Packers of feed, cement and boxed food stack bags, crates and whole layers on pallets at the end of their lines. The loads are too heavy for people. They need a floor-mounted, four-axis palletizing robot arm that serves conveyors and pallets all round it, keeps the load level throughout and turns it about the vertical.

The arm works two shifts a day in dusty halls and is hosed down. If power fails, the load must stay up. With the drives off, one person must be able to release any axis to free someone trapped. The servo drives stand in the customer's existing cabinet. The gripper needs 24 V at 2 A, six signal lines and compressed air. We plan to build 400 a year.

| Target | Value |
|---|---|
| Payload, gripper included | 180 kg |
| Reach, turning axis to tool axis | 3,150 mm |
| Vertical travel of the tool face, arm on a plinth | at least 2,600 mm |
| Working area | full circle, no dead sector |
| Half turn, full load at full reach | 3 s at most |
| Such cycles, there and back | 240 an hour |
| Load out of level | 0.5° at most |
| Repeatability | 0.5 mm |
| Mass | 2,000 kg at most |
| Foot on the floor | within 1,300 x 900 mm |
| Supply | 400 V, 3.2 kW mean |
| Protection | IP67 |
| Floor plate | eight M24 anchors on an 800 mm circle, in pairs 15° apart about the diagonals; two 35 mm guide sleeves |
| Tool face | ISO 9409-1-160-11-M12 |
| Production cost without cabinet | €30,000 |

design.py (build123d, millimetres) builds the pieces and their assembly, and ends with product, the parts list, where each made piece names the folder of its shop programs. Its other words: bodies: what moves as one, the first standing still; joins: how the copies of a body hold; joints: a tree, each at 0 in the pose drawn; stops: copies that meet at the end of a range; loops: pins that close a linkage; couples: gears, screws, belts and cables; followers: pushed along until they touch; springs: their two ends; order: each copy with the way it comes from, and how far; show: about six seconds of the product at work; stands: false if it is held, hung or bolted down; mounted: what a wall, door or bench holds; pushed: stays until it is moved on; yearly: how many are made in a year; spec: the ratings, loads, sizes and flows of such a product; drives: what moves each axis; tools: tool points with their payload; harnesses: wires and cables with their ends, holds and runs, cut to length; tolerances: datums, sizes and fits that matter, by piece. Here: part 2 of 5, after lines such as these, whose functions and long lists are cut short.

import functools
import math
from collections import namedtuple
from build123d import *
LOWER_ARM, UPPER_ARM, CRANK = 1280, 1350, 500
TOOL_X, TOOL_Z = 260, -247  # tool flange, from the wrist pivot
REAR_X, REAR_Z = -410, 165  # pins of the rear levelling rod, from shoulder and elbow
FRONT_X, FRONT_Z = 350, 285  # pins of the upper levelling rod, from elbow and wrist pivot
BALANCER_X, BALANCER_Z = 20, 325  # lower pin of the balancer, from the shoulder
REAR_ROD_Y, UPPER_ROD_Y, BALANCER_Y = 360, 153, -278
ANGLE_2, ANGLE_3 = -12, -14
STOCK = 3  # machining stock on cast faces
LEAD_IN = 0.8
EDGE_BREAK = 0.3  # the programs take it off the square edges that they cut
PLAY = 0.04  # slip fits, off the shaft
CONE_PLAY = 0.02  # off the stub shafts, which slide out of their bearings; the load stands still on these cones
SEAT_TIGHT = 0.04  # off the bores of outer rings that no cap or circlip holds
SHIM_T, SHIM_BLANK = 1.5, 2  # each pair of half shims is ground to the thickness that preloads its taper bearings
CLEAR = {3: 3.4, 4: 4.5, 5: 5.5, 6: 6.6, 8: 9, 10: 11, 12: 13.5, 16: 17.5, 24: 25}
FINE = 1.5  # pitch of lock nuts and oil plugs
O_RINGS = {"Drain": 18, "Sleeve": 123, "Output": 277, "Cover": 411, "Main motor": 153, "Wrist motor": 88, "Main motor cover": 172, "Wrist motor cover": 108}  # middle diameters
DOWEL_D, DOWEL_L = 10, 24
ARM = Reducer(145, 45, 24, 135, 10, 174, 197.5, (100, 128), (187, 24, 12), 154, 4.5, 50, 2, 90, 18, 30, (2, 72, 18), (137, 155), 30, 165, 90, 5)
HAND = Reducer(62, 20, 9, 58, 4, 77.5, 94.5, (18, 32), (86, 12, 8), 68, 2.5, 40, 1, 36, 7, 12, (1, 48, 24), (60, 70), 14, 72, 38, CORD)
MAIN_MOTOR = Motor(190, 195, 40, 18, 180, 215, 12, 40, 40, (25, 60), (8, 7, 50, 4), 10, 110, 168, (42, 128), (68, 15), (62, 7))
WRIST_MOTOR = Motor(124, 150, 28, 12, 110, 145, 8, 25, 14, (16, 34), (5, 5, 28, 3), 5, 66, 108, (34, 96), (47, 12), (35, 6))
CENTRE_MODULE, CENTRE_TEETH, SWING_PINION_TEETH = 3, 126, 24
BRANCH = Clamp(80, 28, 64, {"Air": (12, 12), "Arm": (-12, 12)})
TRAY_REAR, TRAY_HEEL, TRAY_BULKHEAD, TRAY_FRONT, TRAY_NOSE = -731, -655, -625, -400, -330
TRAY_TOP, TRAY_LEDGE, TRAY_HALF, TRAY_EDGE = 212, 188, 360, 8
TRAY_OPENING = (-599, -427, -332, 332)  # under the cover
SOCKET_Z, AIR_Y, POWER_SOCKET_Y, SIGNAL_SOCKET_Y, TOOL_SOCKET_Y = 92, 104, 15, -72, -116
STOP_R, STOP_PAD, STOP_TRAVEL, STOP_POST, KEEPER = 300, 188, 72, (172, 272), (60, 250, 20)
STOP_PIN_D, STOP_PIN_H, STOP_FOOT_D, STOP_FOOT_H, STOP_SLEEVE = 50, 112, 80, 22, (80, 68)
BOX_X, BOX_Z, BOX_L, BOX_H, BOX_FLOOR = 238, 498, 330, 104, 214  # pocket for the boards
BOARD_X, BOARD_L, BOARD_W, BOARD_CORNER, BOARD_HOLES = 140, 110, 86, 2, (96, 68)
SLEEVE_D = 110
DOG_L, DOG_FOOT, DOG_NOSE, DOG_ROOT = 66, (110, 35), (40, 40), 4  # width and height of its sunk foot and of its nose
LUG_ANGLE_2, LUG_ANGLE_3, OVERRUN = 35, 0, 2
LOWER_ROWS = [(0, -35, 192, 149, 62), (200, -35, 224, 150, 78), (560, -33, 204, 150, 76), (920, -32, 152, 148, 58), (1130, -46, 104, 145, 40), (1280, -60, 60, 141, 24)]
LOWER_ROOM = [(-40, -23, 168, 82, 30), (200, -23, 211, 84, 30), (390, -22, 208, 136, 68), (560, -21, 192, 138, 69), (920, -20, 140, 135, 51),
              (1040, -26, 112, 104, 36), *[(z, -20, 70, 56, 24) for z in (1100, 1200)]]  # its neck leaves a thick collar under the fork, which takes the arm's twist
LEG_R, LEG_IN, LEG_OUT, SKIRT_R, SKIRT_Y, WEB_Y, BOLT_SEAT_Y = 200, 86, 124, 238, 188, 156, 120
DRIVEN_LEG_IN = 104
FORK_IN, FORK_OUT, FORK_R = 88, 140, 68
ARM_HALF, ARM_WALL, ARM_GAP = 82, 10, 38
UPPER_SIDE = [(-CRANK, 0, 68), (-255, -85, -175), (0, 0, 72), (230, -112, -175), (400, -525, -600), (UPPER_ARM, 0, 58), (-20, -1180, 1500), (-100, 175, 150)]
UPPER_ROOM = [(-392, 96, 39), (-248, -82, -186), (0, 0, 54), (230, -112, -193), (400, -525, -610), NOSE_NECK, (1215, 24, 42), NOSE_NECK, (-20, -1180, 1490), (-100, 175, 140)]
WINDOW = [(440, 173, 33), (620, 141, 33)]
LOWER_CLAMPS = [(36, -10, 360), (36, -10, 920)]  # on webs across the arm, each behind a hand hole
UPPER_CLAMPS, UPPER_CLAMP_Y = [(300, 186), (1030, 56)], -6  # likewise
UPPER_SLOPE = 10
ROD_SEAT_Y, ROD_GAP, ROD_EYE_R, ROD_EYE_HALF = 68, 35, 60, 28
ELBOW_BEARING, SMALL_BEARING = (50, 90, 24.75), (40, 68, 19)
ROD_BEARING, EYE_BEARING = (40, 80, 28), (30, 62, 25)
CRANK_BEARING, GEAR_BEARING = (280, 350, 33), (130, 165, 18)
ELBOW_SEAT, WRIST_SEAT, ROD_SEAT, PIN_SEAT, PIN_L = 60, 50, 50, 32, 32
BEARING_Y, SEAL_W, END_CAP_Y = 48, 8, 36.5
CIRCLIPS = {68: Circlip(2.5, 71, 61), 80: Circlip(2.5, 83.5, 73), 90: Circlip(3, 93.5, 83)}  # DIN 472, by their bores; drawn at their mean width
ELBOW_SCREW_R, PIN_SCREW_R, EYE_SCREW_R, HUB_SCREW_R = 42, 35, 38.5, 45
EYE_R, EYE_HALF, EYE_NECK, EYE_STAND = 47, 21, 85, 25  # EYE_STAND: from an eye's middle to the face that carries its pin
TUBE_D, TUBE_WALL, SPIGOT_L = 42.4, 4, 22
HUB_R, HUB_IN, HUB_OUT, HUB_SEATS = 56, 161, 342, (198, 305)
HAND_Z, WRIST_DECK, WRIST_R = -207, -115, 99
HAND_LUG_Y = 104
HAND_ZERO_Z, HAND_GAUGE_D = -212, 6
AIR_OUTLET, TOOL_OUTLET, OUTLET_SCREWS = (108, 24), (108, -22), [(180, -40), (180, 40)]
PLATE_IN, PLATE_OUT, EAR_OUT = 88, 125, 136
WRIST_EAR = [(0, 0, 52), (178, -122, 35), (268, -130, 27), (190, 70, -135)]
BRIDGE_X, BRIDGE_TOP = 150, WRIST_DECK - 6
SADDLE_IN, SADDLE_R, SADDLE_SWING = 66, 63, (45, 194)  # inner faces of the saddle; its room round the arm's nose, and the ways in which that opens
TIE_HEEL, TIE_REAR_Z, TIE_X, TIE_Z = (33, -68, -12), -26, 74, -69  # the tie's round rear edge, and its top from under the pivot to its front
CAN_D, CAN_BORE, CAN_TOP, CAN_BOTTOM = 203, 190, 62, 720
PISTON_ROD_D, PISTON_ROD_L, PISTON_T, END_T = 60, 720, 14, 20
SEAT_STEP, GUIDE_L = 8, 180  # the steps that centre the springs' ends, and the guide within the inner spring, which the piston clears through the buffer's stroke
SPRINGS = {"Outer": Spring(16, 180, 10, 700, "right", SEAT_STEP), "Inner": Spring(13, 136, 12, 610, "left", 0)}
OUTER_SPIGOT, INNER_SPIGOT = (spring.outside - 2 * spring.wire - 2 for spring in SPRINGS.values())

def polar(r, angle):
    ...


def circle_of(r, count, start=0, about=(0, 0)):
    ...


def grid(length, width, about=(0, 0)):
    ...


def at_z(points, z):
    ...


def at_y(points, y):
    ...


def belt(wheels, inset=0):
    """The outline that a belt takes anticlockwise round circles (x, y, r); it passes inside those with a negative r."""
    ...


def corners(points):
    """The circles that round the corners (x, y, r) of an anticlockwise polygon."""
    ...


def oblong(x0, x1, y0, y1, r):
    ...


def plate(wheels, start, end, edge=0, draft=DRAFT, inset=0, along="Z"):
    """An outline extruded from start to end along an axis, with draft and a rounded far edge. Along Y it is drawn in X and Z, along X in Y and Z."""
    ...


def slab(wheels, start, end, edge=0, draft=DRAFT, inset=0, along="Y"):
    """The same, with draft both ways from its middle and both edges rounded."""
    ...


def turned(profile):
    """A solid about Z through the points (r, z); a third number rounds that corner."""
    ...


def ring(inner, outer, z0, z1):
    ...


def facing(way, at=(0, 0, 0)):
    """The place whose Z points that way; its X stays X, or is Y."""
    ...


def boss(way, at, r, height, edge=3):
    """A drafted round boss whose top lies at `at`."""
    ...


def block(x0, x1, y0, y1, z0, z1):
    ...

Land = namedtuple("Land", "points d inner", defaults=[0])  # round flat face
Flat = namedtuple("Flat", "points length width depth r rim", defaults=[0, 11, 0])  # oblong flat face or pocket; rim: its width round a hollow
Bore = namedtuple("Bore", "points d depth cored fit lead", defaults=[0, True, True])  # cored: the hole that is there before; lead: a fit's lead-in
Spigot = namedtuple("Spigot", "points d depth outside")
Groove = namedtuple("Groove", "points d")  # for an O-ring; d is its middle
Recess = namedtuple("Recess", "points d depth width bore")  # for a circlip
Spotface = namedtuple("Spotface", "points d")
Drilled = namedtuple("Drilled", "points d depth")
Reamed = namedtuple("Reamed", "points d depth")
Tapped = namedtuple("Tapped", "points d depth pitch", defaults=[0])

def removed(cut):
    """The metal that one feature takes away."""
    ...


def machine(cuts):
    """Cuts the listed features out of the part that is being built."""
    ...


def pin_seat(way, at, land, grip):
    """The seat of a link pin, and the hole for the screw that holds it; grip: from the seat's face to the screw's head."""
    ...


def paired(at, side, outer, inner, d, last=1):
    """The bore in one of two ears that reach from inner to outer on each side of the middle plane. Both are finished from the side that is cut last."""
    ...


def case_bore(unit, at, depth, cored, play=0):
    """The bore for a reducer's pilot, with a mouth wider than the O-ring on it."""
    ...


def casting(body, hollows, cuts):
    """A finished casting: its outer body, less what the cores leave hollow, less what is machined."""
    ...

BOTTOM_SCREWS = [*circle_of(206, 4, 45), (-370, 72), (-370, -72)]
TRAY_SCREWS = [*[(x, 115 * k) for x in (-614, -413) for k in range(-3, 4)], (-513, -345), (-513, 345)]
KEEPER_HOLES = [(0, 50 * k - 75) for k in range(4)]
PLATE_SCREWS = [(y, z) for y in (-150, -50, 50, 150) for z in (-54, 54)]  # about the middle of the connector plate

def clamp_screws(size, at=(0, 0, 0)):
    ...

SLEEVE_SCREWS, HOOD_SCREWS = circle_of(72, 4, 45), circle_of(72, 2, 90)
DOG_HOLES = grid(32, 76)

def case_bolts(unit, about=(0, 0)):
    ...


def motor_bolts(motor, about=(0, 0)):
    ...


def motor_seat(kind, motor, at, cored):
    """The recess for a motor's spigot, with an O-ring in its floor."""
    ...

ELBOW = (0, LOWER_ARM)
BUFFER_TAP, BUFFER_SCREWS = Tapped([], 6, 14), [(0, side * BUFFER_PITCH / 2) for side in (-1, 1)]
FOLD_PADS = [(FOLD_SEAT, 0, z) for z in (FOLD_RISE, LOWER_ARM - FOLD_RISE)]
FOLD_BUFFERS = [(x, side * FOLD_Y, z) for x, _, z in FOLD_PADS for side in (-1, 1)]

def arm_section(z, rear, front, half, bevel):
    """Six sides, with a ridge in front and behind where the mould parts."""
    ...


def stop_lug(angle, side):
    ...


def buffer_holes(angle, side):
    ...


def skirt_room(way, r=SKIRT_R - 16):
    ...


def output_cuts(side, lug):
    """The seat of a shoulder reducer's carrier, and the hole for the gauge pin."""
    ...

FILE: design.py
@functools.cache
def lower_arm_body():
    with BuildPart() as body:
        loft([arm_section(*row) for row in LOWER_ROWS])
        add(facing("+Y") * turned([(0, LEG_OUT), (300, LEG_OUT, 30), (352, 160), (0, 160)]), mode=Mode.SUBTRACT)  # room for the crank
        add(facing("+Y") * turned([(0, LEG_IN), (LEG_R, LEG_IN, 5), (LEG_R - 1, LEG_OUT, 5), (0, LEG_OUT)]))
        add(facing("-Y") * turned([(0, DRIVEN_LEG_IN), (LEG_R - 20, DRIVEN_LEG_IN, 8), (LEG_R - 14, 138, 12), (SKIRT_R, 146, 12), (SKIRT_R - 1, SKIRT_Y, 3), (0, SKIRT_Y)]))
        add(stop_lug(LUG_ANGLE_2, -1))
        add(skirt_room("-Y"), mode=Mode.SUBTRACT)
        for x, _, z in FOLD_PADS:
            add(slab(oblong(x - 5, -24, z - 38, z + 38, 6), -82, 82, 3))
        out = FORK_OUT + STOCK
        add(facing("+Y", (0, 0, LOWER_ARM)) * turned([(0, -out), (FORK_R - 2, -out, 6), (FORK_R + 2, 0), (FORK_R - 2, out, 6), (0, out)]))
    return body.part


@functools.cache
def lower_arm_hollows():
    with BuildPart() as dish:  # round the output screws
        add(facing("-Y") * turned([(0, 60), (146, 60), (140, BOLT_SEAT_Y - 2, 8), (48, BOLT_SEAT_Y - 2, 5), (45, 96, 4), (0, 96)]))
        for angle in (0, 120, 240):
            add(Rot(Y=angle) * block(30, 150, -130, -100, -6, 6), mode=Mode.SUBTRACT)
    with BuildPart() as room:
        loft([arm_section(*row) for row in LOWER_ROOM], ruled=True)
        for x, y, z in LOWER_CLAMPS:
            add(plate(oblong(x - STOCK, x + 12, z - 16, z + 16, 4), -160, 160, draft=0, along="Y"), mode=Mode.SUBTRACT)
            add(plate(oblong(y - 60, y + 60, z - 42, z + 42, 25), -55, -10, draft=0, along="X"))
        add(plate([(-6, 84, 40), (-DRIVEN_LEG_IN + 89, -8, 90), (-DRIVEN_LEG_IN + 9, -230, 10), (LEG_IN - 11, -230, 10), (LEG_IN - 71, 10, 70)], -205, 240, draft=0, along="X"))  # arch
        add(dish.part)
        add(plate(oblong(-FORK_IN, FORK_IN, 1105, 1420, 45), -130, 150, draft=0, along="X"))  # elbow fork
        add(facing("+Y") * ring(0, 161, 70, 135))
    return (room.part,)


def fork_cuts(side):
    return [Land(at_y([ELBOW], side * FORK_OUT), 2 * FORK_R + 8),  # right across the boss, so that the shims slide in from the side
            paired(ELBOW, side, FORK_OUT, FORK_IN, ELBOW_SEAT),
            Tapped(at_y(circle_of(ELBOW_SCREW_R, 6, 0, ELBOW), side * FORK_OUT), 8, 18)]


LOWER_ARM_CUTS = {
    "-Y": [*output_cuts(-1, LUG_ANGLE_2), *fork_cuts(-1)],
    "+Y": [Bore([(0, LEG_OUT, 0)], CRANK_BEARING[1] - 0.1, CRANK_BEARING[2], 322), *fork_cuts(1)],
    "-X": [Flat(FOLD_PADS, 176, 88),
           Tapped([(x, y, z + along) for x, y, z in FOLD_BUFFERS for _, along in BUFFER_SCREWS], 6, 23),
           Flat(LOWER_CLAMPS, 96, 58),
           Tapped([p for clamp in LOWER_CLAMPS for p in clamp_screws(BRANCH, clamp)], 6, 16)],
}


def make_lower_arm():
    with BuildPart() as arm:
        add(casting(lower_arm_body(), lower_arm_hollows(), LOWER_ARM_CUTS))
        add([hole * removed(BUFFER_TAP) for hole in buffer_holes(LUG_ANGLE_2, -1)], mode=Mode.SUBTRACT)
    return arm.part


# ================================================================ crank of axis 3: origin on the shoulder
CRANK_ROWS = [(-120, 96, 147, -196, -6), (-235, 62, 145, -168, 20), (-320, 24, 118, -130, 22), (-390, -10, 70, -96, 6)]  # x, y from and to, z from and to
CRANK_HUB_Y, CRANK_WEB_Y, CRANK_RIM_R = LEG_OUT - CRANK_BEARING[2], LEG_OUT + 4, ARM.case + 6  # a solid rim spreads the arm's load round the web
CRANK_FLOAT = 1  # beside its bearing's inner ring, which finds its own place on the hub


def rod_pin_cuts(last=1):
    """Both ears of a fork that takes the drive rod."""
    pin = (-CRANK, 0)
    ear = {way: [Land(at_y([pin], side * ROD_SEAT_Y), 92), paired(pin, side, ROD_SEAT_Y, ROD_GAP, ROD_SEAT, last)] for way, side in (("+Y", 1), ("-Y", -1))}
    ear["+Y"].append(Tapped(at_y(circle_of(PIN_SCREW_R, 4, 45, pin), ROD_SEAT_Y), 6, 15))
    return ear


@functools.cache
def crank_body():
    with BuildPart() as body:
        loft([Plane.YZ.offset(x) * belt(oblong(*section, 16)) for x, *section in CRANK_ROWS])
        add(facing("+Y") * turned([(0, 0), (LEG_R + 8, 0), (LEG_R + 8, CRANK_WEB_Y + 0.5, 16), (0, CRANK_WEB_Y + 0.5)]), mode=Mode.SUBTRACT)
        add(slab([(-CRANK, 0, 66), (-385, -45, 60)], -ROD_SEAT_Y - STOCK, ROD_SEAT_Y + STOCK, 10))
        hub = CRANK_BEARING[0] / 2 + STOCK
        add(facing("+Y") * turned([(0, BOLT_SEAT_Y - 2), (123, BOLT_SEAT_Y - 2), (125, CRANK_HUB_Y - STOCK), (hub, CRANK_HUB_Y - STOCK), (hub + 1, LEG_OUT - STOCK), (151, LEG_OUT - STOCK), (152, CRANK_WEB_Y),
                                   (SKIRT_R - 3, CRANK_WEB_Y, 12), (SKIRT_R - 4, SKIRT_Y, 3), (0, SKIRT_Y)]))
        add(stop_lug(LUG_ANGLE_3, 1))
        add(skirt_room("+Y", CRANK_RIM_R), mode=Mode.SUBTRACT)
    return body.part


@functools.cache
def crank_hollows():
    return (slab([(-CRANK, 0, 72), (-480, -84, 30), (-290, 90, 60)], -ROD_GAP, ROD_GAP, draft=0),
            plate(corners([(-240, -130, 26), (-240, -22, 26), (-322, -18, 26), (-322, -98, 26)]), 12, 92, 10, draft=5, along="Y"))


CRANK_CUTS = {
    "+Y": [*output_cuts(1, LUG_ANGLE_3), *rod_pin_cuts(-1)["+Y"]],
    "-Y": [Land([(0, CRANK_HUB_Y, 0)], 296, 240),
           Spigot([(0, CRANK_HUB_Y, 0)], CRANK_BEARING[0] - PLAY, CRANK_BEARING[2] + CRANK_FLOAT, 320),
           *rod_pin_cuts(-1)["-Y"]],
}


def make_crank():
    with BuildPart() as crank:
        add(casting(crank_body(), crank_hollows(), CRANK_CUTS))
        add([hole * removed(BUFFER_TAP) for hole in buffer_holes(LUG_ANGLE_3, 1)], mode=Mode.SUBTRACT)
    return crank.part


# ================================================================ drive rod: origin on the crank's pin
def circlip_groove(points, bore, depth):
    """depth: to the flank that lies further in."""
    return Recess(points, CIRCLIPS[bore].groove, depth, CIRCLIPS[bore].thick + 0.15, bore)


@functools.cache
def drive_rod_body():
    half, blend = 37, 120
    side = [(0, 0, ROD_EYE_R), (half + blend, 92, -blend), (half + blend, LOWER_ARM - 92, -blend), (0, LOWER_ARM, ROD_EYE_R), (-half - blend, LOWER_ARM - 92, -blend), (-half - blend, 92, -blend)]
    with BuildPart() as body:
        add(slab(side, -22, 22, 10))
        for way, y in (("+Y", 1), ("-Y", -1)):
            for z in (0, LOWER_ARM):
                add(boss(way, (0, y * (ROD_EYE_HALF + STOCK), z), ROD_EYE_R - 6, 24, 2))
            add(plate([(0, 150, 20), (0, LOWER_ARM - 150, 20)], y * 24, y * 12, 5, draft=15, along="Y"), mode=Mode.SUBTRACT)  # flute
    return body.part


@functools.cache
def drive_rod_hollows():
    return tuple(facing("+Y", (0, 0, z)) * turned([(0, -55), (31, -55), (33, 0), (31, 55), (0, 55)]) for z in (0, LOWER_ARM))


ROD_EYES = [(0, 0), (0, LOWER_ARM)]
DRIVE_ROD_CUTS = {
    "-Y": [Land(at_y(ROD_EYES, -ROD_EYE_HALF), 112, 56),
           Bore(at_y(ROD_EYES, -ROD_EYE_HALF), 72, ROD_EYE_HALF, 62, False)],
    "+Y": [Land(at_y(ROD_EYES, ROD_EYE_HALF), 112, 56),
           Bore(at_y(ROD_EYES, ROD_EYE_HALF), ROD_BEARING[1], ROD_EYE_HALF + ROD_BEARING[2] / 2, 62),
           circlip_groove(at_y(ROD_EYES, ROD_EYE_HALF), ROD_BEARING[1], ROD_EYE_HALF - ROD_BEARING[2] / 2)],
}


def make_drive_rod():
    return casting(drive_rod_body(), drive_rod_hollows(), DRIVE_ROD_CUTS)


# ================================================================ upper arm: origin on the elbow
def across_arm(at, pitch):
    return [(at[0] + u, at[1] + v) for u, v in circle_of(pitch / 2, 2, 90 - UPPER_SLOPE)]


ROOT_TAPS, NOSE_TAPS, PAD_Y = across_arm((350, 175), 36), across_arm((1150, 34), 36), ARM_HALF + 3  # for the user's equipment


@functools.cache
def upper_arm_body():
    with BuildPart() as body:
        add(slab(UPPER_SIDE, -ARM_HALF, ARM_HALF, 17))
        add(plate([(*p, 17) for p in NOSE_TAPS], ARM_HALF - 1, PAD_Y, draft=30, along="Y"))
        add(slab([(1158, 96, 11), (1162, 95, 11)], -12, 12, 5))  # pip on the back, behind the cable opening
        add(slab(corners([(220, 64, 5), (340, 63, 5), (340, 79, 5), (220, 75, 5)]), -40, 40, 3))  # pad under the root; it runs out toward the elbow, to clear the lower arm through the buffers' stroke
        for side in (-1, 1):  # raised land ahead of the elbow
            add(plate([(255, 104, 20), (100, 122, 20), (112, 76, 18)], side * (ARM_HALF - 1), side * PAD_Y, draft=45, along="Y"))
    return body.part


@functools.cache
def upper_arm_hollows():
    with BuildPart() as room:
        add(slab(UPPER_ROOM, ARM_WALL - ARM_HALF, ARM_HALF - ARM_WALL, 9))
        for way, side in (("+Y", -1), ("-Y", 1)):
            add(boss(way, (0, side * ARM_GAP, 0), 66, 50, 5), mode=Mode.SUBTRACT)  # round the elbow bearings
        for x, z in UPPER_CLAMPS:
            add(slab([(*p, 18) for p in across_arm((x, z), 300)], UPPER_CLAMP_Y - STOCK, 6, 3), mode=Mode.SUBTRACT)
            add(boss("-Y", (x, -120, z), 48, 60))
        add(slab(WINDOW, -120, 120))
        add(slab(oblong(-150, 165, -120, 125, 40), -ARM_GAP, ARM_GAP, 36))  # the cables come in between the elbow bearings
        add(slab(oblong(UPPER_ARM - 160, UPPER_ARM + 110, -110, 140, 40), -ARM_GAP, ARM_GAP, 30))  # and leave between those of the wrist
        add(slab([(-250, 160, 34), (-320, 265, 34)], -32, 32, 28))  # core hole in the back
    return room.part, slab([(-CRANK - 20, 0, 95), (-400, -40, 62)], -ROD_GAP, ROD_GAP, 6)


def pivot_cuts(x, side, bore):
    """A plain bore takes end cap, taper bearing and lip seal; a circlip backs the bearing's cup."""
    return [paired((x, 0), side, ARM_HALF, ARM_GAP, bore - SEAT_TIGHT), circlip_groove([(x, side * ARM_HALF, 0)], bore, ARM_HALF - BEARING_Y + CIRCLIPS[bore].thick)]


UPPER_ARM_CUTS = {way: [*pivot_cuts(0, side, ELBOW_BEARING[1]), *pivot_cuts(UPPER_ARM, side, SMALL_BEARING[1]), *rod_pin_cuts()[way]] for way, side in (("-Y", -1), ("+Y", 1))}
UPPER_ARM_CUTS["-Y"] += [Land(at_y(UPPER_CLAMPS, UPPER_CLAMP_Y), 88), Tapped(at_y([p for clamp in UPPER_CLAMPS for p in across_arm(clamp, BRANCH.pitch)], UPPER_CLAMP_Y), 6, 15)]
UPPER_ARM_CUTS["+Y"] += [Tapped(at_y(ROOT_TAPS, ARM_HALF), 10, 14), Tapped(at_y(NOSE_TAPS, PAD_Y), 12, 17)]


def make_upper_arm():
    return casting(upper_arm_body(), upper_arm_hollows(), UPPER_ARM_CUTS)


# ================================================================ elbow triangle: origin on the elbow
TRIANGLE_FRONT_PIN, TRIANGLE_REAR_PIN = (FRONT_X, UPPER_ROD_Y + EYE_STAND, FRONT_Z), (REAR_X, REAR_ROD_Y - EYE_STAND, REAR_Z)
TRIANGLE_T, TRIANGLE_GRIP, TRIANGLE_PARTING, TRIANGLE_BENDS = 34, 42, 316, [(-195, 328), (95, 220)]  # its outer face steps in between these


@functools.cache
def triangle_body():
    (x0, y0), (x1, y1) = TRIANGLE_BENDS
    plan = corners([(-500, y0 - TRIANGLE_T, 5), (x0 - 4, y0 - TRIANGLE_T, 40), (x1 - 4, y1 - TRIANGLE_T, 60), (450, y1 - TRIANGLE_T, 5), (450, y1, 5), (x1, y1, 40), (x0, y0, 60), (-500, y0, 5)])
    pockets = [(y0, corners([(-385, 165, 14), (-212, 80, 16), (-212, 192, 16)])), (y1, corners([(118, 112, 16), (322, 272, 14), (118, 243, 16)]))]
    with BuildPart() as body:
        add(plate([(0, 0, 44), (FRONT_X, FRONT_Z, 30), (REAR_X, REAR_Z, 30)], 150, 350, draft=0, along="Y"))
        add(plate(plan, -100, 400, draft=0), mode=Mode.INTERSECT)
        fillet([e for e in body.edges() if abs((e % 0.5).Y) < 0.9 and not (e.geom_type == GeomType.LINE and abs((e % 0.5).Z) > 0.99)], 8)
        for y, pocket in pockets:
            add(plate(pocket, y + 1, y - 11, 4, draft=15, along="Y"), mode=Mode.SUBTRACT)
            add(plate(pocket, y - TRIANGLE_T - 1, y - TRIANGLE_T + 11, 4, draft=15, along="Y"), mode=Mode.SUBTRACT)
        add(facing("+Y") * turned([(0, HUB_IN - STOCK), (HUB_R - 1, HUB_IN - STOCK, 2), (HUB_R + 0.8, TRIANGLE_PARTING), (HUB_R, HUB_OUT + STOCK, 2), (0, HUB_OUT + STOCK)]))
        add(facing("-Y", TRIANGLE_FRONT_PIN) * turned([(0, -50), (42, -50, 8), (41, STOCK, 2), (0, STOCK)]))
        add(facing("+Y", TRIANGLE_REAR_PIN) * turned([(0, -50), (42, -50, 8), (41, STOCK, 2), (0, STOCK)]))
    return body.part


@functools.cache
def triangle_hollows():
    return facing("+Y") * ring(0, 29, 135, 360), plate(oblong(-102, -14, 168, 214, 14), 180, 340, draft=0, along="Y")


TRIANGLE_CUTS = {
    "-Y": [Land([(0, HUB_IN, 0)], 120, 50),
           Bore([(0, HUB_IN, 0)], ELBOW_BEARING[1] - SEAT_TIGHT, HUB_SEATS[0] - HUB_IN, 58),
           Bore([(0, HUB_SEATS[0], 0)], 80, 4, 58, False),  # room for the bearing's cage, and for a puller behind its cup
           *pin_seat("-Y", TRIANGLE_FRONT_PIN, 90, TRIANGLE_GRIP),
           Spotface([(REAR_X, TRIANGLE_REAR_PIN[1] - TRIANGLE_GRIP, REAR_Z)], 15)],
    "+Y": [Land([(0, HUB_OUT, 0)], 120, 50),
           Bore([(0, HUB_OUT, 0)], SMALL_BEARING[1] - SEAT_TIGHT, HUB_OUT - HUB_SEATS[1], 58),
           Tapped(at_y(circle_of(HUB_SCREW_R, 3), HUB_OUT), 5, 11),
           *pin_seat("+Y", TRIANGLE_REAR_PIN, 90, TRIANGLE_GRIP),
           Spotface([(FRONT_X, TRIANGLE_FRONT_PIN[1] + TRIANGLE_GRIP, FRONT_Z)], 15)],
}


def make_elbow_triangle():
    return casting(triangle_body(), triangle_hollows(), TRIANGLE_CUTS)


# ================================================================ wrist housing: origin on the wrist pivot
HORN_PIN = (FRONT_X, UPPER_ROD_Y - EYE_STAND, FRONT_Z)
HORN_SCREW = (FRONT_X, PLATE_IN + 2, FRONT_Z)  # the pin's screw has a low head, sunk in the horn, which the upper arm's flank passes when axis 3 runs into its buffer
HORN_GRIP = HORN_PIN[1] - HORN_SCREW[1]
HAND_SEAT = HAND_Z + HAND.flange_z[1]
HAND_FILL = (TOOL_X + WRIST_R - 2, 0, -139)  # it is filled until the oil stands at this hole


def wrist_saddle():
    """It thickens both ears inward and ties them under the arm's nose, against the thrust of the taper bearings"""
    nose_room = [(0, 0, SADDLE_R), *[(*polar(200, angle), SADDLE_R) for angle in SADDLE_SWING], (43, -170, 40), TIE_HEEL]
    cable_room = [(TIE_X, -220, 16), (BRIDGE_X + 2, -220, 16), (BRIDGE_X + 2, BRIDGE_TOP - 2, 8), (400, BRIDGE_TOP - 2, 16), (400, 120, 16), (0, 120, 16), (0, TIE_REAR_Z, 16), (TIE_X, TIE_Z, 14)]
    with BuildPart() as saddle:
        add(plate([(22, -15, 50), *WRIST_EAR[1:]], -PLATE_IN - 12, PLATE_IN + 12, draft=0, inset=4, along="Y"))
        add(slab(nose_room, -PLATE_IN, PLATE_IN, 22), mode=Mode.SUBTRACT)
        add(slab(corners(cable_room), -SADDLE_IN, SADDLE_IN, 12), mode=Mode.SUBTRACT)
    return saddle.part


@functools.cache
def wrist_housing_body():
    horn = [*WRIST_EAR[:2], (292, -132, 25), (FRONT_X, FRONT_Z, 48), (88, 48, -38)]
    with BuildPart() as body:
        add(slab(horn, PLATE_IN, PLATE_OUT, 11))
        add(plate(corners([(168, -125, 22), (288, -125, 18), (350, 195, 18), (288, 195, 18), (168, 0, 60)]), PLATE_OUT + 1, PLATE_OUT - 13, 5, draft=20, along="Y"), mode=Mode.SUBTRACT)
        add(slab(WRIST_EAR, -PLATE_OUT, -PLATE_IN, 11))
        add(slab(oblong(BRIDGE_X, 282, -104, 104, 12), -152, BRIDGE_TOP, 8, along="Z"))
        add(wrist_saddle())
        add(plate([(TOOL_X, 0, WRIST_R), (TOOL_X + 26, 82, 24), (TOOL_X - 26, 82, 24)], HAND_SEAT - STOCK, WRIST_DECK + STOCK, 8, draft=0))  # the round housing flows into the horn
        for way, side in (("+Y", 1), ("-Y", -1)):
            add(boss(way, (0, side * (EAR_OUT + STOCK), 0), 47, 30, 2))
        add(boss("+Y", Vector(HORN_PIN) + (0, STOCK, 0), 42, 20, 2))
        add(plate(oblong(TOOL_X - 28, TOOL_X + 28, HAND_ZERO_Z - 9, -128, 8), HAND_LUG_Y, PLATE_OUT - 2, 5, along="Y"))  # zeroing lug
    return body.part


@functools.cache
def wrist_housing_hollows():
    return (Pos(TOOL_X, 0) * turned([(0, -210), (66, -210), (66, -133, 2), (25, -133), (25, -80), (0, -80)]),)


WRIST_HOUSING_CUTS = {
    **{way: [Land([(0, side * EAR_OUT, 0)], 102),
             paired((0, 0), side, EAR_OUT, PLATE_IN, WRIST_SEAT),
             Tapped(at_y(circle_of(PIN_SCREW_R, 4, 45), side * EAR_OUT), 6, 15)] for way, side in (("-Y", -1), ("+Y", 1))},
    "-Z": [Land([(TOOL_X, 0, HAND_SEAT)], 206, 124),
           *case_bore(HAND, (TOOL_X, 0, HAND_SEAT), HAND.length - HAND.flange_z[1] + 1, 132),
           Tapped(at_z(case_bolts(HAND, (TOOL_X, 0)), HAND_SEAT), 8, 19)],
    "+Z": [Flat([(TOOL_X, 0, WRIST_DECK)], 128, 128),
           *motor_seat("Wrist", WRIST_MOTOR, (TOOL_X, 0, WRIST_DECK), 50),
           Tapped(at_z(motor_bolts(WRIST_MOTOR, (TOOL_X, 0)), WRIST_DECK), 8, 16),
           Flat([(180, 0, WRIST_DECK)], 56, 124),
           Tapped(at_z(OUTLET_SCREWS, WRIST_DECK), 6, 13)],
    "+X": [Spotface([HAND_FILL], 24), Tapped([HAND_FILL], 16, 15, FINE), Drilled([HAND_FILL], 12, 36)],
}
WRIST_HOUSING_CUTS["+Y"] += pin_seat("+Y", HORN_PIN, 92, HORN_GRIP)
WRIST_HOUSING_CUTS["-Y"] += [Spotface([HORN_SCREW], 15), Drilled([HORN_SCREW], CLEAR[8], HORN_GRIP - PIN_L)]
WRIST_HOUSING_HOLES = {"+Z": [Tapped([(0, side * 108, 52) for side in (-1, 1)], 8, 12)], "+Y": [Reamed([(TOOL_X, PLATE_OUT - 2, HAND_ZERO_Z)], HAND_GAUGE_D, 24)]}


def make_wrist_housing():
    with BuildPart() as housing:
        add(casting(wrist_housing_body(), wrist_housing_hollows(), WRIST_HOUSING_CUTS))
        machine(WRIST_HOUSING_HOLES)
    return housing.part


# ================================================================ eyes of the levelling rods and the balancer: the neck points along X
@functools.cache
def eye_body(length):
    out = EYE_HALF + 2
    with BuildPart() as body:
        add(turned([(27, -out), (EYE_R - 0.5, -out), (EYE_R + 0.5, 0), (EYE_R - 0.5, out), (27, out), (25, 0)]))
        add(facing("+X") * turned([(0, 34), (TUBE_D / 2 - 1, 34), (TUBE_D / 2 - 1, 62), (TUBE_D / 2 + 1.5, 72), (TUBE_D / 2 + 1.5, length + 2), (0, length + 2.8)]))
    return body.part


EYE_CUTS = {
    "-Z": [Land([(0, 0, -EYE_HALF)], 100, 44)],
    "+Z": [Land([(0, 0, EYE_HALF)], 100, 44),
           Bore([(0, 0, EYE_HALF)], 56, 2 * EYE_HALF + 0.5, 50, False),
           Bore([(0, 0, EYE_HALF)], EYE_BEARING[1], EYE_HALF + EYE_BEARING[2] / 2, 56),
           Tapped(at_z(circle_of(EYE_SCREW_R, 3), EYE_HALF), 5, 11)],
}
# A rod eye has only its spigot when it is welded in. Both eyes of a rod are then faced and bored in one fixture, parallel and with their centres within ROD_CENTRES,
# which keeps the tool flange level within 0.6 mrad
ROD_CENTRES = 0.05
EYE_SPIGOT_CUTS = {"+X": [Land([(EYE_NECK + SPIGOT_L, 0, 0)], 52), Spigot([(EYE_NECK + SPIGOT_L, 0, 0)], TUBE_D - 2 * TUBE_WALL - 0.4, SPIGOT_L, 76)]}
BALANCER_EYE_CUTS = {**EYE_CUTS, "+X": [Land([(EYE_NECK, 0, 0)], 52), Tapped([(EYE_NECK, 0, 0)], 24, 35)]}


def make_rod_eye():
    return casting(eye_body(EYE_NECK + SPIGOT_L), [], EYE_SPIGOT_CUTS | EYE_CUTS)


def make_balancer_eye():
    return casting(eye_body(EYE_NECK), [], BALANCER_EYE_CUTS)


# ================================================================ shafts and pins
RELIEF_W, RELIEF_DEPTH = 3, 1.2  # behind a lock nut's thread
HEAD_D, ELBOW_HEAD_D, HEAD_T, EYE_COLLAR = 88, 104, 10, 40
ELBOW_HEAD, WRIST_HEAD = FORK_OUT + SHIM_T, EAR_OUT + SHIM_T
# start: where it begins on Z. steps: (diameter, end). nut: where its thread begins and ends. nose, tail: depth and length of the lead-in at its start and its end.
CHAMFER = (LEAD_IN, LEAD_IN)
Shaft = namedtuple("Shaft", "start steps nut cuts nose tail", defaults=[None, None, CHAMFER, CHAMFER])


def shaft_profile(shaft):
    """(r, z) along the outside, with a lead-in at both ends and at every step."""
    z, points = shaft.start, []
    radii = [0, *(d / 2 for d, _ in shaft.steps), 0]
    for before, r, after, (_, end) in zip(radii, radii[1:], radii[2:], shaft.steps):
        first, last = CHAMFER if before else shaft.nose, CHAMFER if after else shaft.tail
        points += [(r - first[0], z), (r, z + first[1])] if r > before else [(r, z)]
        points += [(r, end - last[1]), (r - last[0], end)] if r > after else [(r, end)]
        z = end
    return points


def relief(shaft):
    """Thread diameter, and the two ends of the groove behind the thread."""
    root, tip = shaft.nut
    return (shaft.steps[-1][0], root - RELIEF_W, root) if tip > root else (shaft.steps[0][0], root, root + RELIEF_W)


def stepped_shaft(shaft):
    with BuildPart() as piece:
        add(turned([(0, shaft.start), *shaft_profile(shaft), (0, shaft.steps[-1][1])]))
        if shaft.nut:
            d, z0, z1 = relief(shaft)
            add(ring(d / 2 - RELIEF_DEPTH, d, z0, z1), mode=Mode.SUBTRACT)
        if shaft.cuts:
            machine(shaft.cuts)
    return piece.part


def head_holes(z, *more):
    holes = at_z(circle_of(PIN_SCREW_R, 4, 45), z + HEAD_T)
    return {"+Z": [Drilled(holes, CLEAR[6], HEAD_T + 1), Spotface([(x, y, top - 6) for x, y, top in holes], 11), *more]}


def eye_journal(face):
    """Collar, bearing seat and thread for an eye that stands on the face at this height."""
    return [(EYE_COLLAR, face + EYE_STAND - EYE_BEARING[2] / 2), (EYE_BEARING[0], face + 48)], (face + EYE_STAND + EYE_BEARING[2] / 2, face + 48)


# Z is the distance from the middle plane of the arms; a link pin's is from the face that it is pressed into
ELBOW_STUB = [(ELBOW_BEARING[0] - CONE_PLAY, BEARING_Y + ELBOW_BEARING[2]), (ELBOW_SEAT - PLAY, ELBOW_HEAD), (ELBOW_HEAD_D, ELBOW_HEAD + HEAD_T)]
# A stub shaft's long nose picks up its cone, and two threads in its head take the screws that jack it out
STUB_START, STUB_NOSE = BEARING_Y - 7, (2.5, 7)
ELBOW_HOLES = {"-Z": [Drilled(at_z(circle_of(ELBOW_SCREW_R, 6), ELBOW_HEAD), CLEAR[8], HEAD_T + 1), Tapped(at_z(circle_of(ELBOW_SCREW_R, 2, 30), ELBOW_HEAD), 8, HEAD_T + 3)]}

WRIST_HOLES = head_holes(WRIST_HEAD, Tapped(at_z(circle_of(PIN_SCREW_R, 2), WRIST_HEAD + HEAD_T), 6, HEAD_T + 3))
HUB_NUT = HUB_SEATS[1] + SMALL_BEARING[2]
BALANCER_FACE = -BALANCER_Y - EYE_STAND
ROD_NUT = -ROD_SEAT_Y - 1
LINK_PIN = Shaft(-PIN_L, [(PIN_SEAT + 0.05, 0), *eye_journal(0)[0]], eye_journal(0)[1], {"-Z": [Tapped([(0, 0, -PIN_L)], 8, 18)]})
# The rear rod bends the triangle's shaft to and fro, so it has the larger bearing at its root, and keeps that size until just short of the outer one
HUB_JOURNAL = [(ELBOW_SEAT, HUB_SEATS[0] - ELBOW_BEARING[2]), (ELBOW_BEARING[0], HUB_SEATS[1] - 5), (SMALL_BEARING[0], HUB_NUT + 12)]
TRIANGLE_SHAFT = Shaft(STUB_START, [*ELBOW_STUB, *HUB_JOURNAL], (HUB_NUT, HUB_NUT + 12), ELBOW_HOLES, STUB_NOSE)
BALANCER_SHAFT = Shaft(STUB_START, [*ELBOW_STUB, (60, BALANCER_FACE), *eye_journal(BALANCER_FACE)[0]], eye_journal(BALANCER_FACE)[1], ELBOW_HOLES, STUB_NOSE)
WRIST_SHAFT = Shaft(STUB_START, [(SMALL_BEARING[0] - CONE_PLAY, BEARING_Y + SMALL_BEARING[2]), (WRIST_SEAT - PLAY, WRIST_HEAD), (HEAD_D, WRIST_HEAD + HEAD_T)], None, WRIST_HOLES, STUB_NOSE)
ROD_PIN = Shaft(ROD_NUT - 11, [(ROD_BEARING[0], ROD_BEARING[2] / 2), (ROD_SEAT - PLAY, ROD_SEAT_Y), (HEAD_D, ROD_SEAT_Y + HEAD_T)], (ROD_NUT, ROD_NUT - 11), head_holes(ROD_SEAT_Y))
STOP_PIN = Shaft(0, [(STOP_FOOT_D, STOP_FOOT_H), (STOP_PIN_D, STOP_PIN_H)])  # of soft steel: a crash at full speed bends it, at 7.4 kN m, and it is then renewed


def make_link_pin():
    return stepped_shaft(LINK_PIN)


def make_triangle_shaft():
    return stepped_shaft(TRIANGLE_SHAFT)


def make_balancer_shaft():
    return stepped_shaft(BALANCER_SHAFT)


def make_wrist_shaft():
    return stepped_shaft(WRIST_SHAFT)


def make_rod_pin():
    return stepped_shaft(ROD_PIN)


def make_stop_pin():
    return stepped_shaft(STOP_PIN)


# ================================================================ bored round pieces
# outside: a Shaft. bores: (diameter, from, to).
Hollow = namedtuple("Hollow", "outside bores")
CAN_THREAD, CAN_PITCH = 194, 2
CAP_T = 4
FLANGE_H, FLANGE_SEAT = HAND_Z - TOOL_Z, 22
FLANGE_BOLTS, FLANGE_DOWEL = [polar(38, post + a) for post in (60, 180, 300) for a in (-20, 20)], [(52, 0)]
TOOL_HOLES = circle_of(80, 12)

ROD_SLEEVE = Hollow(Shaft(ROD_NUT, [(ROD_SEAT - PLAY, -ROD_BEARING[2] / 2)]), [(ROD_BEARING[0] + 0.1, ROD_NUT, -ROD_BEARING[2] / 2)])
# Rods and balancer hang on self-aligning bearings. Acetal washers and rings let them roll half a degree about their length, as far as the bearings' seals allow
EYE_WASHER_D, EYE_WASHER_BORE, EYE_WASHER_T = 78, EYE_COLLAR + 0.3, EYE_STAND - EYE_HALF - 0.25
ROD_RING_Z = ROD_BEARING[2] / 2 + CIRCLIPS[ROD_BEARING[1]].thick, ROD_GAP - 2.5
ROD_RING = Hollow(Shaft(ROD_RING_Z[0], [(ROD_BEARING[1] + 0.08, ROD_RING_Z[1])]), [(ROD_SEAT + 0.4, *ROD_RING_Z)])
EYE_CAP = Hollow(Shaft(EYE_BEARING[2] / 2 - EYE_HALF + 0.2, [(EYE_BEARING[1] - 0.1, 0), (90, CAP_T), (62, 8), (34, 10)], None,
                       {"+Z": [Drilled(at_z(circle_of(EYE_SCREW_R, 3), CAP_T), CLEAR[5], CAP_T + 1)]}), [(55, EYE_BEARING[2] / 2 - EYE_HALF + 0.2, 4)])
HUB_CAP = Hollow(Shaft(-4, [(SMALL_BEARING[1] - 0.1, 0), (110, CAP_T)], None, {"+Z": [Drilled(at_z(circle_of(HUB_SCREW_R, 3), CAP_T), CLEAR[5], CAP_T + 1)]}), [])
CABLE_SLEEVE = Hollow(Shaft(-242, [(SLEEVE_D - 0.12, 0), (160, 8)], None, {"+Z": [Drilled(at_z(SLEEVE_SCREWS + HOOD_SCREWS, 8), CLEAR[6], 9)]}), [(100, -242, 8)])
# ISO 9409-1-160-11-M12; Z from the tool's face
TOOL_FLANGE = Hollow(Shaft(0, [(200, 24), (150, FLANGE_H + 3)], None,
                           {"-Z": [Tapped(at_z(TOOL_HOLES[1:], 0), 12, 15), Reamed(at_z(TOOL_HOLES[:1], 0), 12, 14),
                                   Drilled(at_z(FLANGE_BOLTS, 8), CLEAR[10], 33), Spotface(at_z(FLANGE_BOLTS, FLANGE_SEAT), 18)],
                            "+Z": [Reamed(at_z(FLANGE_DOWEL, FLANGE_H), DOWEL_D, DOWEL_L / 2)]}),
                     [(100, 0, 8), (32, 8, FLANGE_H), (2 * HAND.hub, FLANGE_H, FLANGE_H + 3)])
# Balancer: Z from the upper pin
JACKING_HOLES = circle_of(70, 2)  # two long screws hold the piston down while the balancer is hung on its pins
CAN_HEAD = Hollow(Shaft(-100, [(76, -CAN_TOP - END_T), (CAN_THREAD, -CAN_TOP - 4), (CAN_D, -CAN_TOP)], None,
                        {"+Z": [Tapped(at_z(JACKING_HOLES, -CAN_TOP), 12, END_T + 4)]}), [(CLEAR[24], -100, -EYE_NECK), (48, -EYE_NECK, -CAN_TOP)])
FOOT_HUB, BUSH_D, BUSH_L, SPRING_FLOOR = 88, 65, 40, END_T - CAN_BOTTOM
CAN_FOOT = Hollow(Shaft(-CAN_BOTTOM, [(CAN_D, 8 - CAN_BOTTOM), (CAN_BORE - 0.2, SPRING_FLOOR - SEAT_STEP), (FOOT_HUB, BUSH_L - CAN_BOTTOM)], None,
                        {"-Z": [Drilled([((FOOT_HUB + BUSH_D) / 4, 0, -CAN_BOTTOM)], 5, BUSH_L + 1)]}), [(BUSH_D, -CAN_BOTTOM, BUSH_L - CAN_BOTTOM)])
# Guide and piston: Z from the inner spring's seat
SPRING_GUIDE = Hollow(Shaft(-SEAT_STEP, [(OUTER_SPIGOT, 0), (INNER_SPIGOT - 2, GUIDE_L)], tail=(4, 12)), [(FOOT_HUB + 0.4, -SEAT_STEP, GUIDE_L)])
PISTON_TOP = SEAT_STEP + PISTON_T
PISTON = Hollow(Shaft(-SEAT_STEP, [(INNER_SPIGOT, 0), (OUTER_SPIGOT, SEAT_STEP), (187, PISTON_TOP)], None, {"+Z": [Drilled(at_z(circle_of(42, 2), PISTON_TOP), 10, PISTON_TOP + SEAT_STEP + 1)]}),
                [(PISTON_ROD_D + 0.1, -SEAT_STEP, 0), (CLEAR[24], 0, PISTON_T), (56, PISTON_T, PISTON_TOP)])
PISTON_GROOVE = (182, SEAT_STEP + 3, PISTON_TOP - 3)  # for the guide ring


def bored(piece):
    ends = (piece.outside.start, piece.outside.steps[-1][1])
    with BuildPart() as part:
        add(stepped_shaft(piece.outside))
        for d, z0, z1 in piece.bores:
            r = d / 2
            low = [(r + LEAD_IN, z0), (r, z0 + LEAD_IN)] if z0 in ends else [(r, z0)]
            high = [(r, z1 - LEAD_IN), (r + LEAD_IN, z1)] if z1 in ends else [(r, z1)]
            add(turned([(0, z0), *low, *high, (0, z1)]), mode=Mode.SUBTRACT)
    return part.part


def make_rod_sleeve():
    return bored(ROD_SLEEVE)


def make_rod_ring():
    return bored(ROD_RING)


def make_eye_washer():
    with BuildPart() as washer:
        add(ring(EYE_WASHER_BORE / 2, EYE_WASHER_D / 2, 0, EYE_WASHER_T))
        chamfer(washer.edges().group_by(Axis.Z)[-1], LEAD_IN)
    return washer.part


def make_eye_cap():
    return bored(EYE_CAP)


def make_hub_cap():
    return bored(HUB_CAP)


SLEEVE_NOSE = [(52, CABLE_SLEEVE.outside.start), (CABLE_SLEEVE.outside.steps[0][0] / 2, CABLE_SLEEVE.outside.start + 9)]  # leads into the lip of its seal


def make_cable_sleeve():
    with BuildPart() as sleeve:
        add(bored(CABLE_SLEEVE))
        add(turned([*SLEEVE_NOSE, *[(SLEEVE_D, z) for _, z in reversed(SLEEVE_NOSE)]]), mode=Mode.SUBTRACT)
    return sleeve.part


FLANGE_ZERO = {"+Y": [Reamed([(0, TOOL_FLANGE.outside.steps[1][0] / 2, HAND_ZERO_Z - TOOL_Z)], HAND_GAUGE_D, 10)]}  # for the gauge pin


def make_tool_flange():
    with BuildPart() as flange:
        add(bored(TOOL_FLANGE))
        machine(FLANGE_ZERO)
    return flange.part


HEAD_RELIEF = (CAN_THREAD - 3, -CAN_TOP - 8, -CAN_TOP - 4)
CAN_THREAD_L = 26


def make_balancer_head():
    with BuildPart() as head:
        add(bored(CAN_HEAD))
        add(ring(HEAD_RELIEF[0] / 2, CAN_THREAD / 2 + 1, *HEAD_RELIEF[1:]), mode=Mode.SUBTRACT)
    return head.part


def make_balancer_foot():
    return bored(CAN_FOOT)


def make_spring_guide():
    return bored(SPRING_GUIDE)


def make_balancer_piston():
    with BuildPart() as piston:
        add(bored(PISTON))
        add(ring(PISTON_GROOVE[0] / 2, CAN_D, *PISTON_GROOVE[1:]), mode=Mode.SUBTRACT)
    return piston.part


CAN_ENDS = (8 - CAN_BOTTOM, -CAN_TOP - 4)


def make_balancer_tube():
    low, high = CAN_ENDS
    with BuildPart() as tube:
        add(turned([(CAN_BORE / 2, low + LEAD_IN), (CAN_BORE / 2 + LEAD_IN, low), (CAN_D / 2, low), (CAN_D / 2, high), (CAN_BORE / 2, high)]))
        add(ring(0, CAN_THREAD / 2, high - CAN_THREAD_L, high), mode=Mode.SUBTRACT)
        chamfer(tube.edges().filter_by(GeomType.CIRCLE).group_by(SortBy.RADIUS)[-1], EDGE_BREAK)
    return tube.part


PISTON_ROD_CUTS = {"-Z": [Tapped([(0, 0, 0)], 24, 36)], "+Z": [Tapped([(0, 0, PISTON_ROD_L)], 24, 36)]}


def make_piston_rod():
    with BuildPart() as rod:
        add(ring(0, PISTON_ROD_D / 2, 0, PISTON_ROD_L))
        machine(PISTON_ROD_CUTS)
    return rod.part


BALANCER_SPAN = Vector(polar(LOWER_ARM, 90 - ANGLE_2)) - Vector(BALANCER_X, BALANCER_Z)
PISTON_Z = -BALANCER_SPAN.length + EYE_NECK + PISTON_ROD_L


def fitted_length(spring):
    return PISTON_Z - SPRING_FLOOR + 2 * spring.sunk


def coil(spring):
    with BuildPart() as tube:
        add(ring(spring.outside / 2 - spring.wire, spring.outside / 2, 0, fitted_length(spring)))
    return tube.part


def make_outer_spring():
    return coil(SPRINGS["Outer"])


def make_inner_spring():
    return coil(SPRINGS["Inner"])


def tube_vent(span):
    """It lets the hot air out while the second eye is welded in."""
    return {"+Y": [Drilled([(0, TUBE_D / 2, span - EYE_NECK - 40)], 4, TUBE_WALL + 2)]}


def rod_tube(span):
    with BuildPart() as tube:
        with BuildSketch(Plane.XY.offset(EYE_NECK)):
            Circle(TUBE_D / 2)
            Circle(TUBE_D / 2 - TUBE_WALL, mode=Mode.SUBTRACT)
        extrude(amount=span - 2 * EYE_NECK)
        machine(tube_vent(span))
    return tube.part


def make_rear_rod_tube():
    return rod_tube(LOWER_ARM)


def make_upper_rod_tube():
    return rod_tube(UPPER_ARM)


# ================================================================ pinions: Z from the end of the motor's shaft
Pinion = namedtuple("Pinion", "motor module teeth collar near far screw_seat screw")
SWING_PINION = Pinion(MAIN_MOTOR, CENTRE_MODULE, SWING_PINION_TEETH, 38, -23, -52, -35, 110)
ARM_PINION = Pinion(MAIN_MOTOR, ARM.gear[0], ARM.gear[2], 30, -13, -35, -35, 110)
HAND_PINION = Pinion(WRIST_MOTOR, HAND.gear[0], HAND.gear[2], 21, -7, -19, -19, 60)
BACKLASH = 0.05  # of the module
SHANK_TIGHT = 0.015  # the centre screw draws the shank in; at peak torque the key alone would bear 48 MPa, or 54 at the wrist


def gear_outline(module, teeth):
    """Involute teeth of 20 degrees, one of them on +X."""
    pitch, pressure = module * teeth / 2, math.radians(20)
    base, root, tip = pitch * math.cos(pressure), pitch - 1.25 * module, pitch + module

    def half(r):
        roll = math.acos(min(base / r, 1))
        return math.degrees((math.pi / 2 - BACKLASH) / teeth + math.tan(pressure) - pressure - math.tan(roll) + roll)

    low = max(base, root)
    radii, edges = [low + (tip - low) * share for share in (0, 0.1, 0.3, 0.6, 1)], []
    for k in range(teeth):
        mid, step = 360 * k / teeth, 360 / teeth
        for side in (-1, 1):
            edges.append(Edge.make_spline([Vector(polar(r, mid + side * half(r))) for r in radii]))
            if root < low:
                edges.append(Edge.make_line(polar(root, mid + side * half(low)), polar(low, mid + side * half(low))))
        edges.append(Edge.make_three_point_arc(*(polar(tip, mid + side * half(tip)) for side in (-1, 0, 1))))
        edges.append(Edge.make_three_point_arc(polar(root, mid + half(low)), polar(root, mid + step / 2), polar(root, mid + step - half(low))))
    return Face(Wire(edges))


def pinion_blank(p):
    return Shaft(p.far, [(p.module * (p.teeth + 2), p.near), (p.collar, 0), (p.motor.socket[0] + SHANK_TIGHT, p.motor.socket[1] - 2)])


def key_place(motor):
    """The key's middle on the floor of its seat, with Z outward."""
    return Plane((motor.socket[0] / 2 - motor.key[3], 0, motor.socket[1] / 2 - 1), x_dir=(0, 0, 1), z_dir=(1, 0, 0))


def pinion(p):
    screw, end, (width, height, length, _) = p.motor.centre_screw, p.motor.socket[1], p.motor.key
    with BuildPart() as gear:
        add(stepped_shaft(pinion_blank(p)))
        extrude(Pos(Z=p.far - 1) * gear_outline(p.module, p.teeth), end - p.far, dir=(0, 0, 1), mode=Mode.INTERSECT)
        add(ring(0, CLEAR[screw] / 2, p.far - 1, end), mode=Mode.SUBTRACT)
        if p.screw_seat > p.far:
            add(ring(0, screw, p.far - 1, p.screw_seat), mode=Mode.SUBTRACT)
        with BuildSketch(key_place(p.motor)):
            SlotOverall(length, width)
        extrude(amount=height, mode=Mode.SUBTRACT)
    return gear.part


def make_axis_1_pinion():
    return pinion(SWING_PINION)


def make_shoulder_pinion():
    return pinion(ARM_PINION)


def make_wrist_pinion():
    return pinion(HAND_PINION)


# ================================================================ motor covers: Z from the motor's back
COVER_RINGS = {MAIN_MOTOR: O_RINGS["Main motor cover"], WRIST_MOTOR: O_RINGS["Wrist motor cover"]}
COVER_BOX = 20  # how far a box stands out from the wrist motor's cover, away from the horn
# To free someone trapped, one person turns the shaft's end through the closed brake, by a hexagon under a plug in the cover; the plug takes the same key
TURN_KEY, PORT_RISE = 8, 5


def cover_screws(motor):
    return grid(round(0.54 * motor.side), round(0.84 * motor.side))


def octagon(side, bevel, r):
    h = side / 2
    quarter = [(h, h - bevel), (h - bevel, h)]
    return corners([(x * c - y * s, x * s + y * c, r) for c, s in ((1, 0), (0, 1), (-1, 0), (0, -1)) for x, y in quarter])


@functools.cache
def motor_cover_body(motor):
    room = COVER_RINGS[motor] / 2 - 5
    with BuildPart() as body:
        add(plate(octagon(motor.side, round(motor.side / 6), 16), -STOCK, motor.cover, 6, draft=2))
        if motor is WRIST_MOTOR:
            add(plate(oblong(-motor.side / 2 - COVER_BOX, 0, -32, 32, 8), -STOCK, motor.cover - 3, 5, draft=2))
        add(turned([(0, -STOCK), (room, -STOCK), (room - 1.5, motor.cover - 5, 3), (0, motor.cover - 5)]), mode=Mode.SUBTRACT)
        add(boss("+Z", (0, 0, motor.cover + PORT_RISE + STOCK), 14, 10, 2))  # these two carry the plug's thread
        add(boss("-Z", (0, 0, motor.cover - 9), 13, 6, 2))
    return body.part


MOTOR_COVER_SEAT = 21


def motor_cover_cuts(motor):
    box = COVER_BOX if motor is WRIST_MOTOR else 0
    return {"-Z": [Flat([(-box / 2, 0, 0)], motor.side + box + 8, motor.side + 8), Groove([(0, 0, 0)], COVER_RINGS[motor]), Drilled(at_z(cover_screws(motor), 0), CLEAR[5], MOTOR_COVER_SEAT + 2)],
            "+Z": [Bore(at_z(cover_screws(motor), motor.cover), 10, motor.cover - MOTOR_COVER_SEAT, fit=False),
                   Land([(0, 0, motor.cover + PORT_RISE)], 34),
                   Tapped([(0, 0, motor.cover + PORT_RISE)], 16, 15, FINE)]}


def make_main_motor_cover():
    return casting(motor_cover_body(MAIN_MOTOR), [], motor_cover_cuts(MAIN_MOTOR))


def make_wrist_motor_cover():
    return casting(motor_cover_body(WRIST_MOTOR), [], motor_cover_cuts(WRIST_MOTOR))


# ================================================================ stop of axis 1; the dog has Z down from the floor of its pocket
# The stop pin bends at 136 kN on the nose's edge, 10 kN m about the foot: 53 kN in each of the two far screws
DOG_H, DOG_SEAT = DOG_FOOT[1] + DOG_NOSE[1], DOG_FOOT[1] - 16
DOG_CUTS = {"+Z": [Drilled(at_z(DOG_HOLES, DOG_FOOT[1]), CLEAR[16], DOG_FOOT[1] + 1), Spotface(at_z(DOG_HOLES, DOG_SEAT), 26)]}


def make_stop_dog():
    with BuildPart() as dog:
        with BuildSketch(Plane.YZ) as section:
            Rectangle(*DOG_FOOT, align=(Align.CENTER, Align.MIN))
            Rectangle(DOG_NOSE[0], DOG_H, align=(Align.CENTER, Align.MIN))
            fillet(section.vertices().sort_by_distance((0, DOG_FOOT[1], 0))[:2], DOG_ROOT)
        extrude(amount=DOG_L / 2, both=True)
        machine(DOG_CUTS)
    return dog.part


KEEPER_CUTS = {"+Z": [Drilled(at_z(KEEPER_HOLES, KEEPER[2]), CLEAR[16], KEEPER[2] + 1)]}


def make_stop_keeper():
    with BuildPart() as rail:
        Box(*KEEPER, align=(Align.CENTER, Align.CENTER, Align.MIN))
        machine(KEEPER_CUTS)
    return rail.part


# ================================================================ sheet pieces
SHEET_T, LID_T, PLATE_T, BRACKET_T = 2, 3, 5, 6
GASKET_T, SPACER_T, SPACER_D = 3, 2, 9  # closed-cell EPDM, squeezed down to a spacer ring round each screw
POWER_SOCKET_SCREWS, ROUND_SOCKET_SCREWS = grid(110, 65), grid(28, 28)  # size 32 B heavy-duty housing; M23 flange sockets
ROUND_SOCKET_HOLE, AIR_HOLE = 24, 22.5
BUTTONS = [(-36 + 22 * k, 0) for k in range(4)]  # on the brake board
BUTTON_HOLES = [(BOARD_X + x, BOX_Z + z) for x, z in BUTTONS]
GUARD, GUARD_X = (116, 30, 12), (BUTTON_HOLES[0][0] + BUTTON_HOLES[-1][0]) / 2
GUARD_SCREWS = [(GUARD_X + side * 51, BOX_Z) for side in (-1, 1)]


def sheet(outline, thickness, holes, windows=()):
    """A flat blank with round holes, given as (diameter, points), and other windows."""
    with BuildPart() as blank:
        with BuildSketch():
            add(belt(outline))
            for d, points in holes:
                with Locations(*points):
                    Circle(d / 2, mode=Mode.SUBTRACT)
            for window in windows:
                add(belt(window), mode=Mode.SUBTRACT)
        extrude(amount=thickness)
    return blank.part


TRAY_OUTLINE = oblong(-695, TRAY_FRONT - 2, 4 - TRAY_HALF, TRAY_HALF - 4, 12)


def make_tray_cover():
    return sheet(TRAY_OUTLINE, LID_T, [(7, TRAY_SCREWS)])


def make_tray_gasket():
    return sheet(TRAY_OUTLINE, GASKET_T, [(SPACER_D, TRAY_SCREWS)], [oblong(*TRAY_OPENING, 22)])


def make_bottom_plate():  # water that comes down the cable sleeve leaves by its three large holes
    return sheet([(0, 0, 217), (-230, 104, -20), (-386, 74, 10), (-386, -74, 10), (-230, -104, -20)], SHEET_T, [(7, BOTTOM_SCREWS), (12, circle_of(170, 3))])


PLATE_OUTLINE = oblong(-160, 160, -64, 64, 10)
BASE_SOCKETS = [(SIGNAL_SOCKET_Y, 0), (TOOL_SOCKET_Y, 0)]
# Tapped holes: thread, points
PLATE_TAPS = [(5, [(POWER_SOCKET_Y + x, y) for x, y in POWER_SOCKET_SCREWS]), (4, [(u + x, v + y) for u, v in BASE_SOCKETS for x, y in ROUND_SOCKET_SCREWS])]
OUTLET_TAPS = [(4, [(TOOL_OUTLET[0] + x, TOOL_OUTLET[1] + y) for x, y in ROUND_SOCKET_SCREWS])]
BOARD_COVER_TAPS = [(4, GUARD_SCREWS)]


def make_connector_plate():
    return sheet(PLATE_OUTLINE, PLATE_T, [(7, PLATE_SCREWS), (ROUND_SOCKET_HOLE, BASE_SOCKETS), (AIR_HOLE, [(AIR_Y, 0)]), *PLATE_TAPS], [oblong(POWER_SOCKET_Y - 43, POWER_SOCKET_Y + 43, -36, 36, 3)])
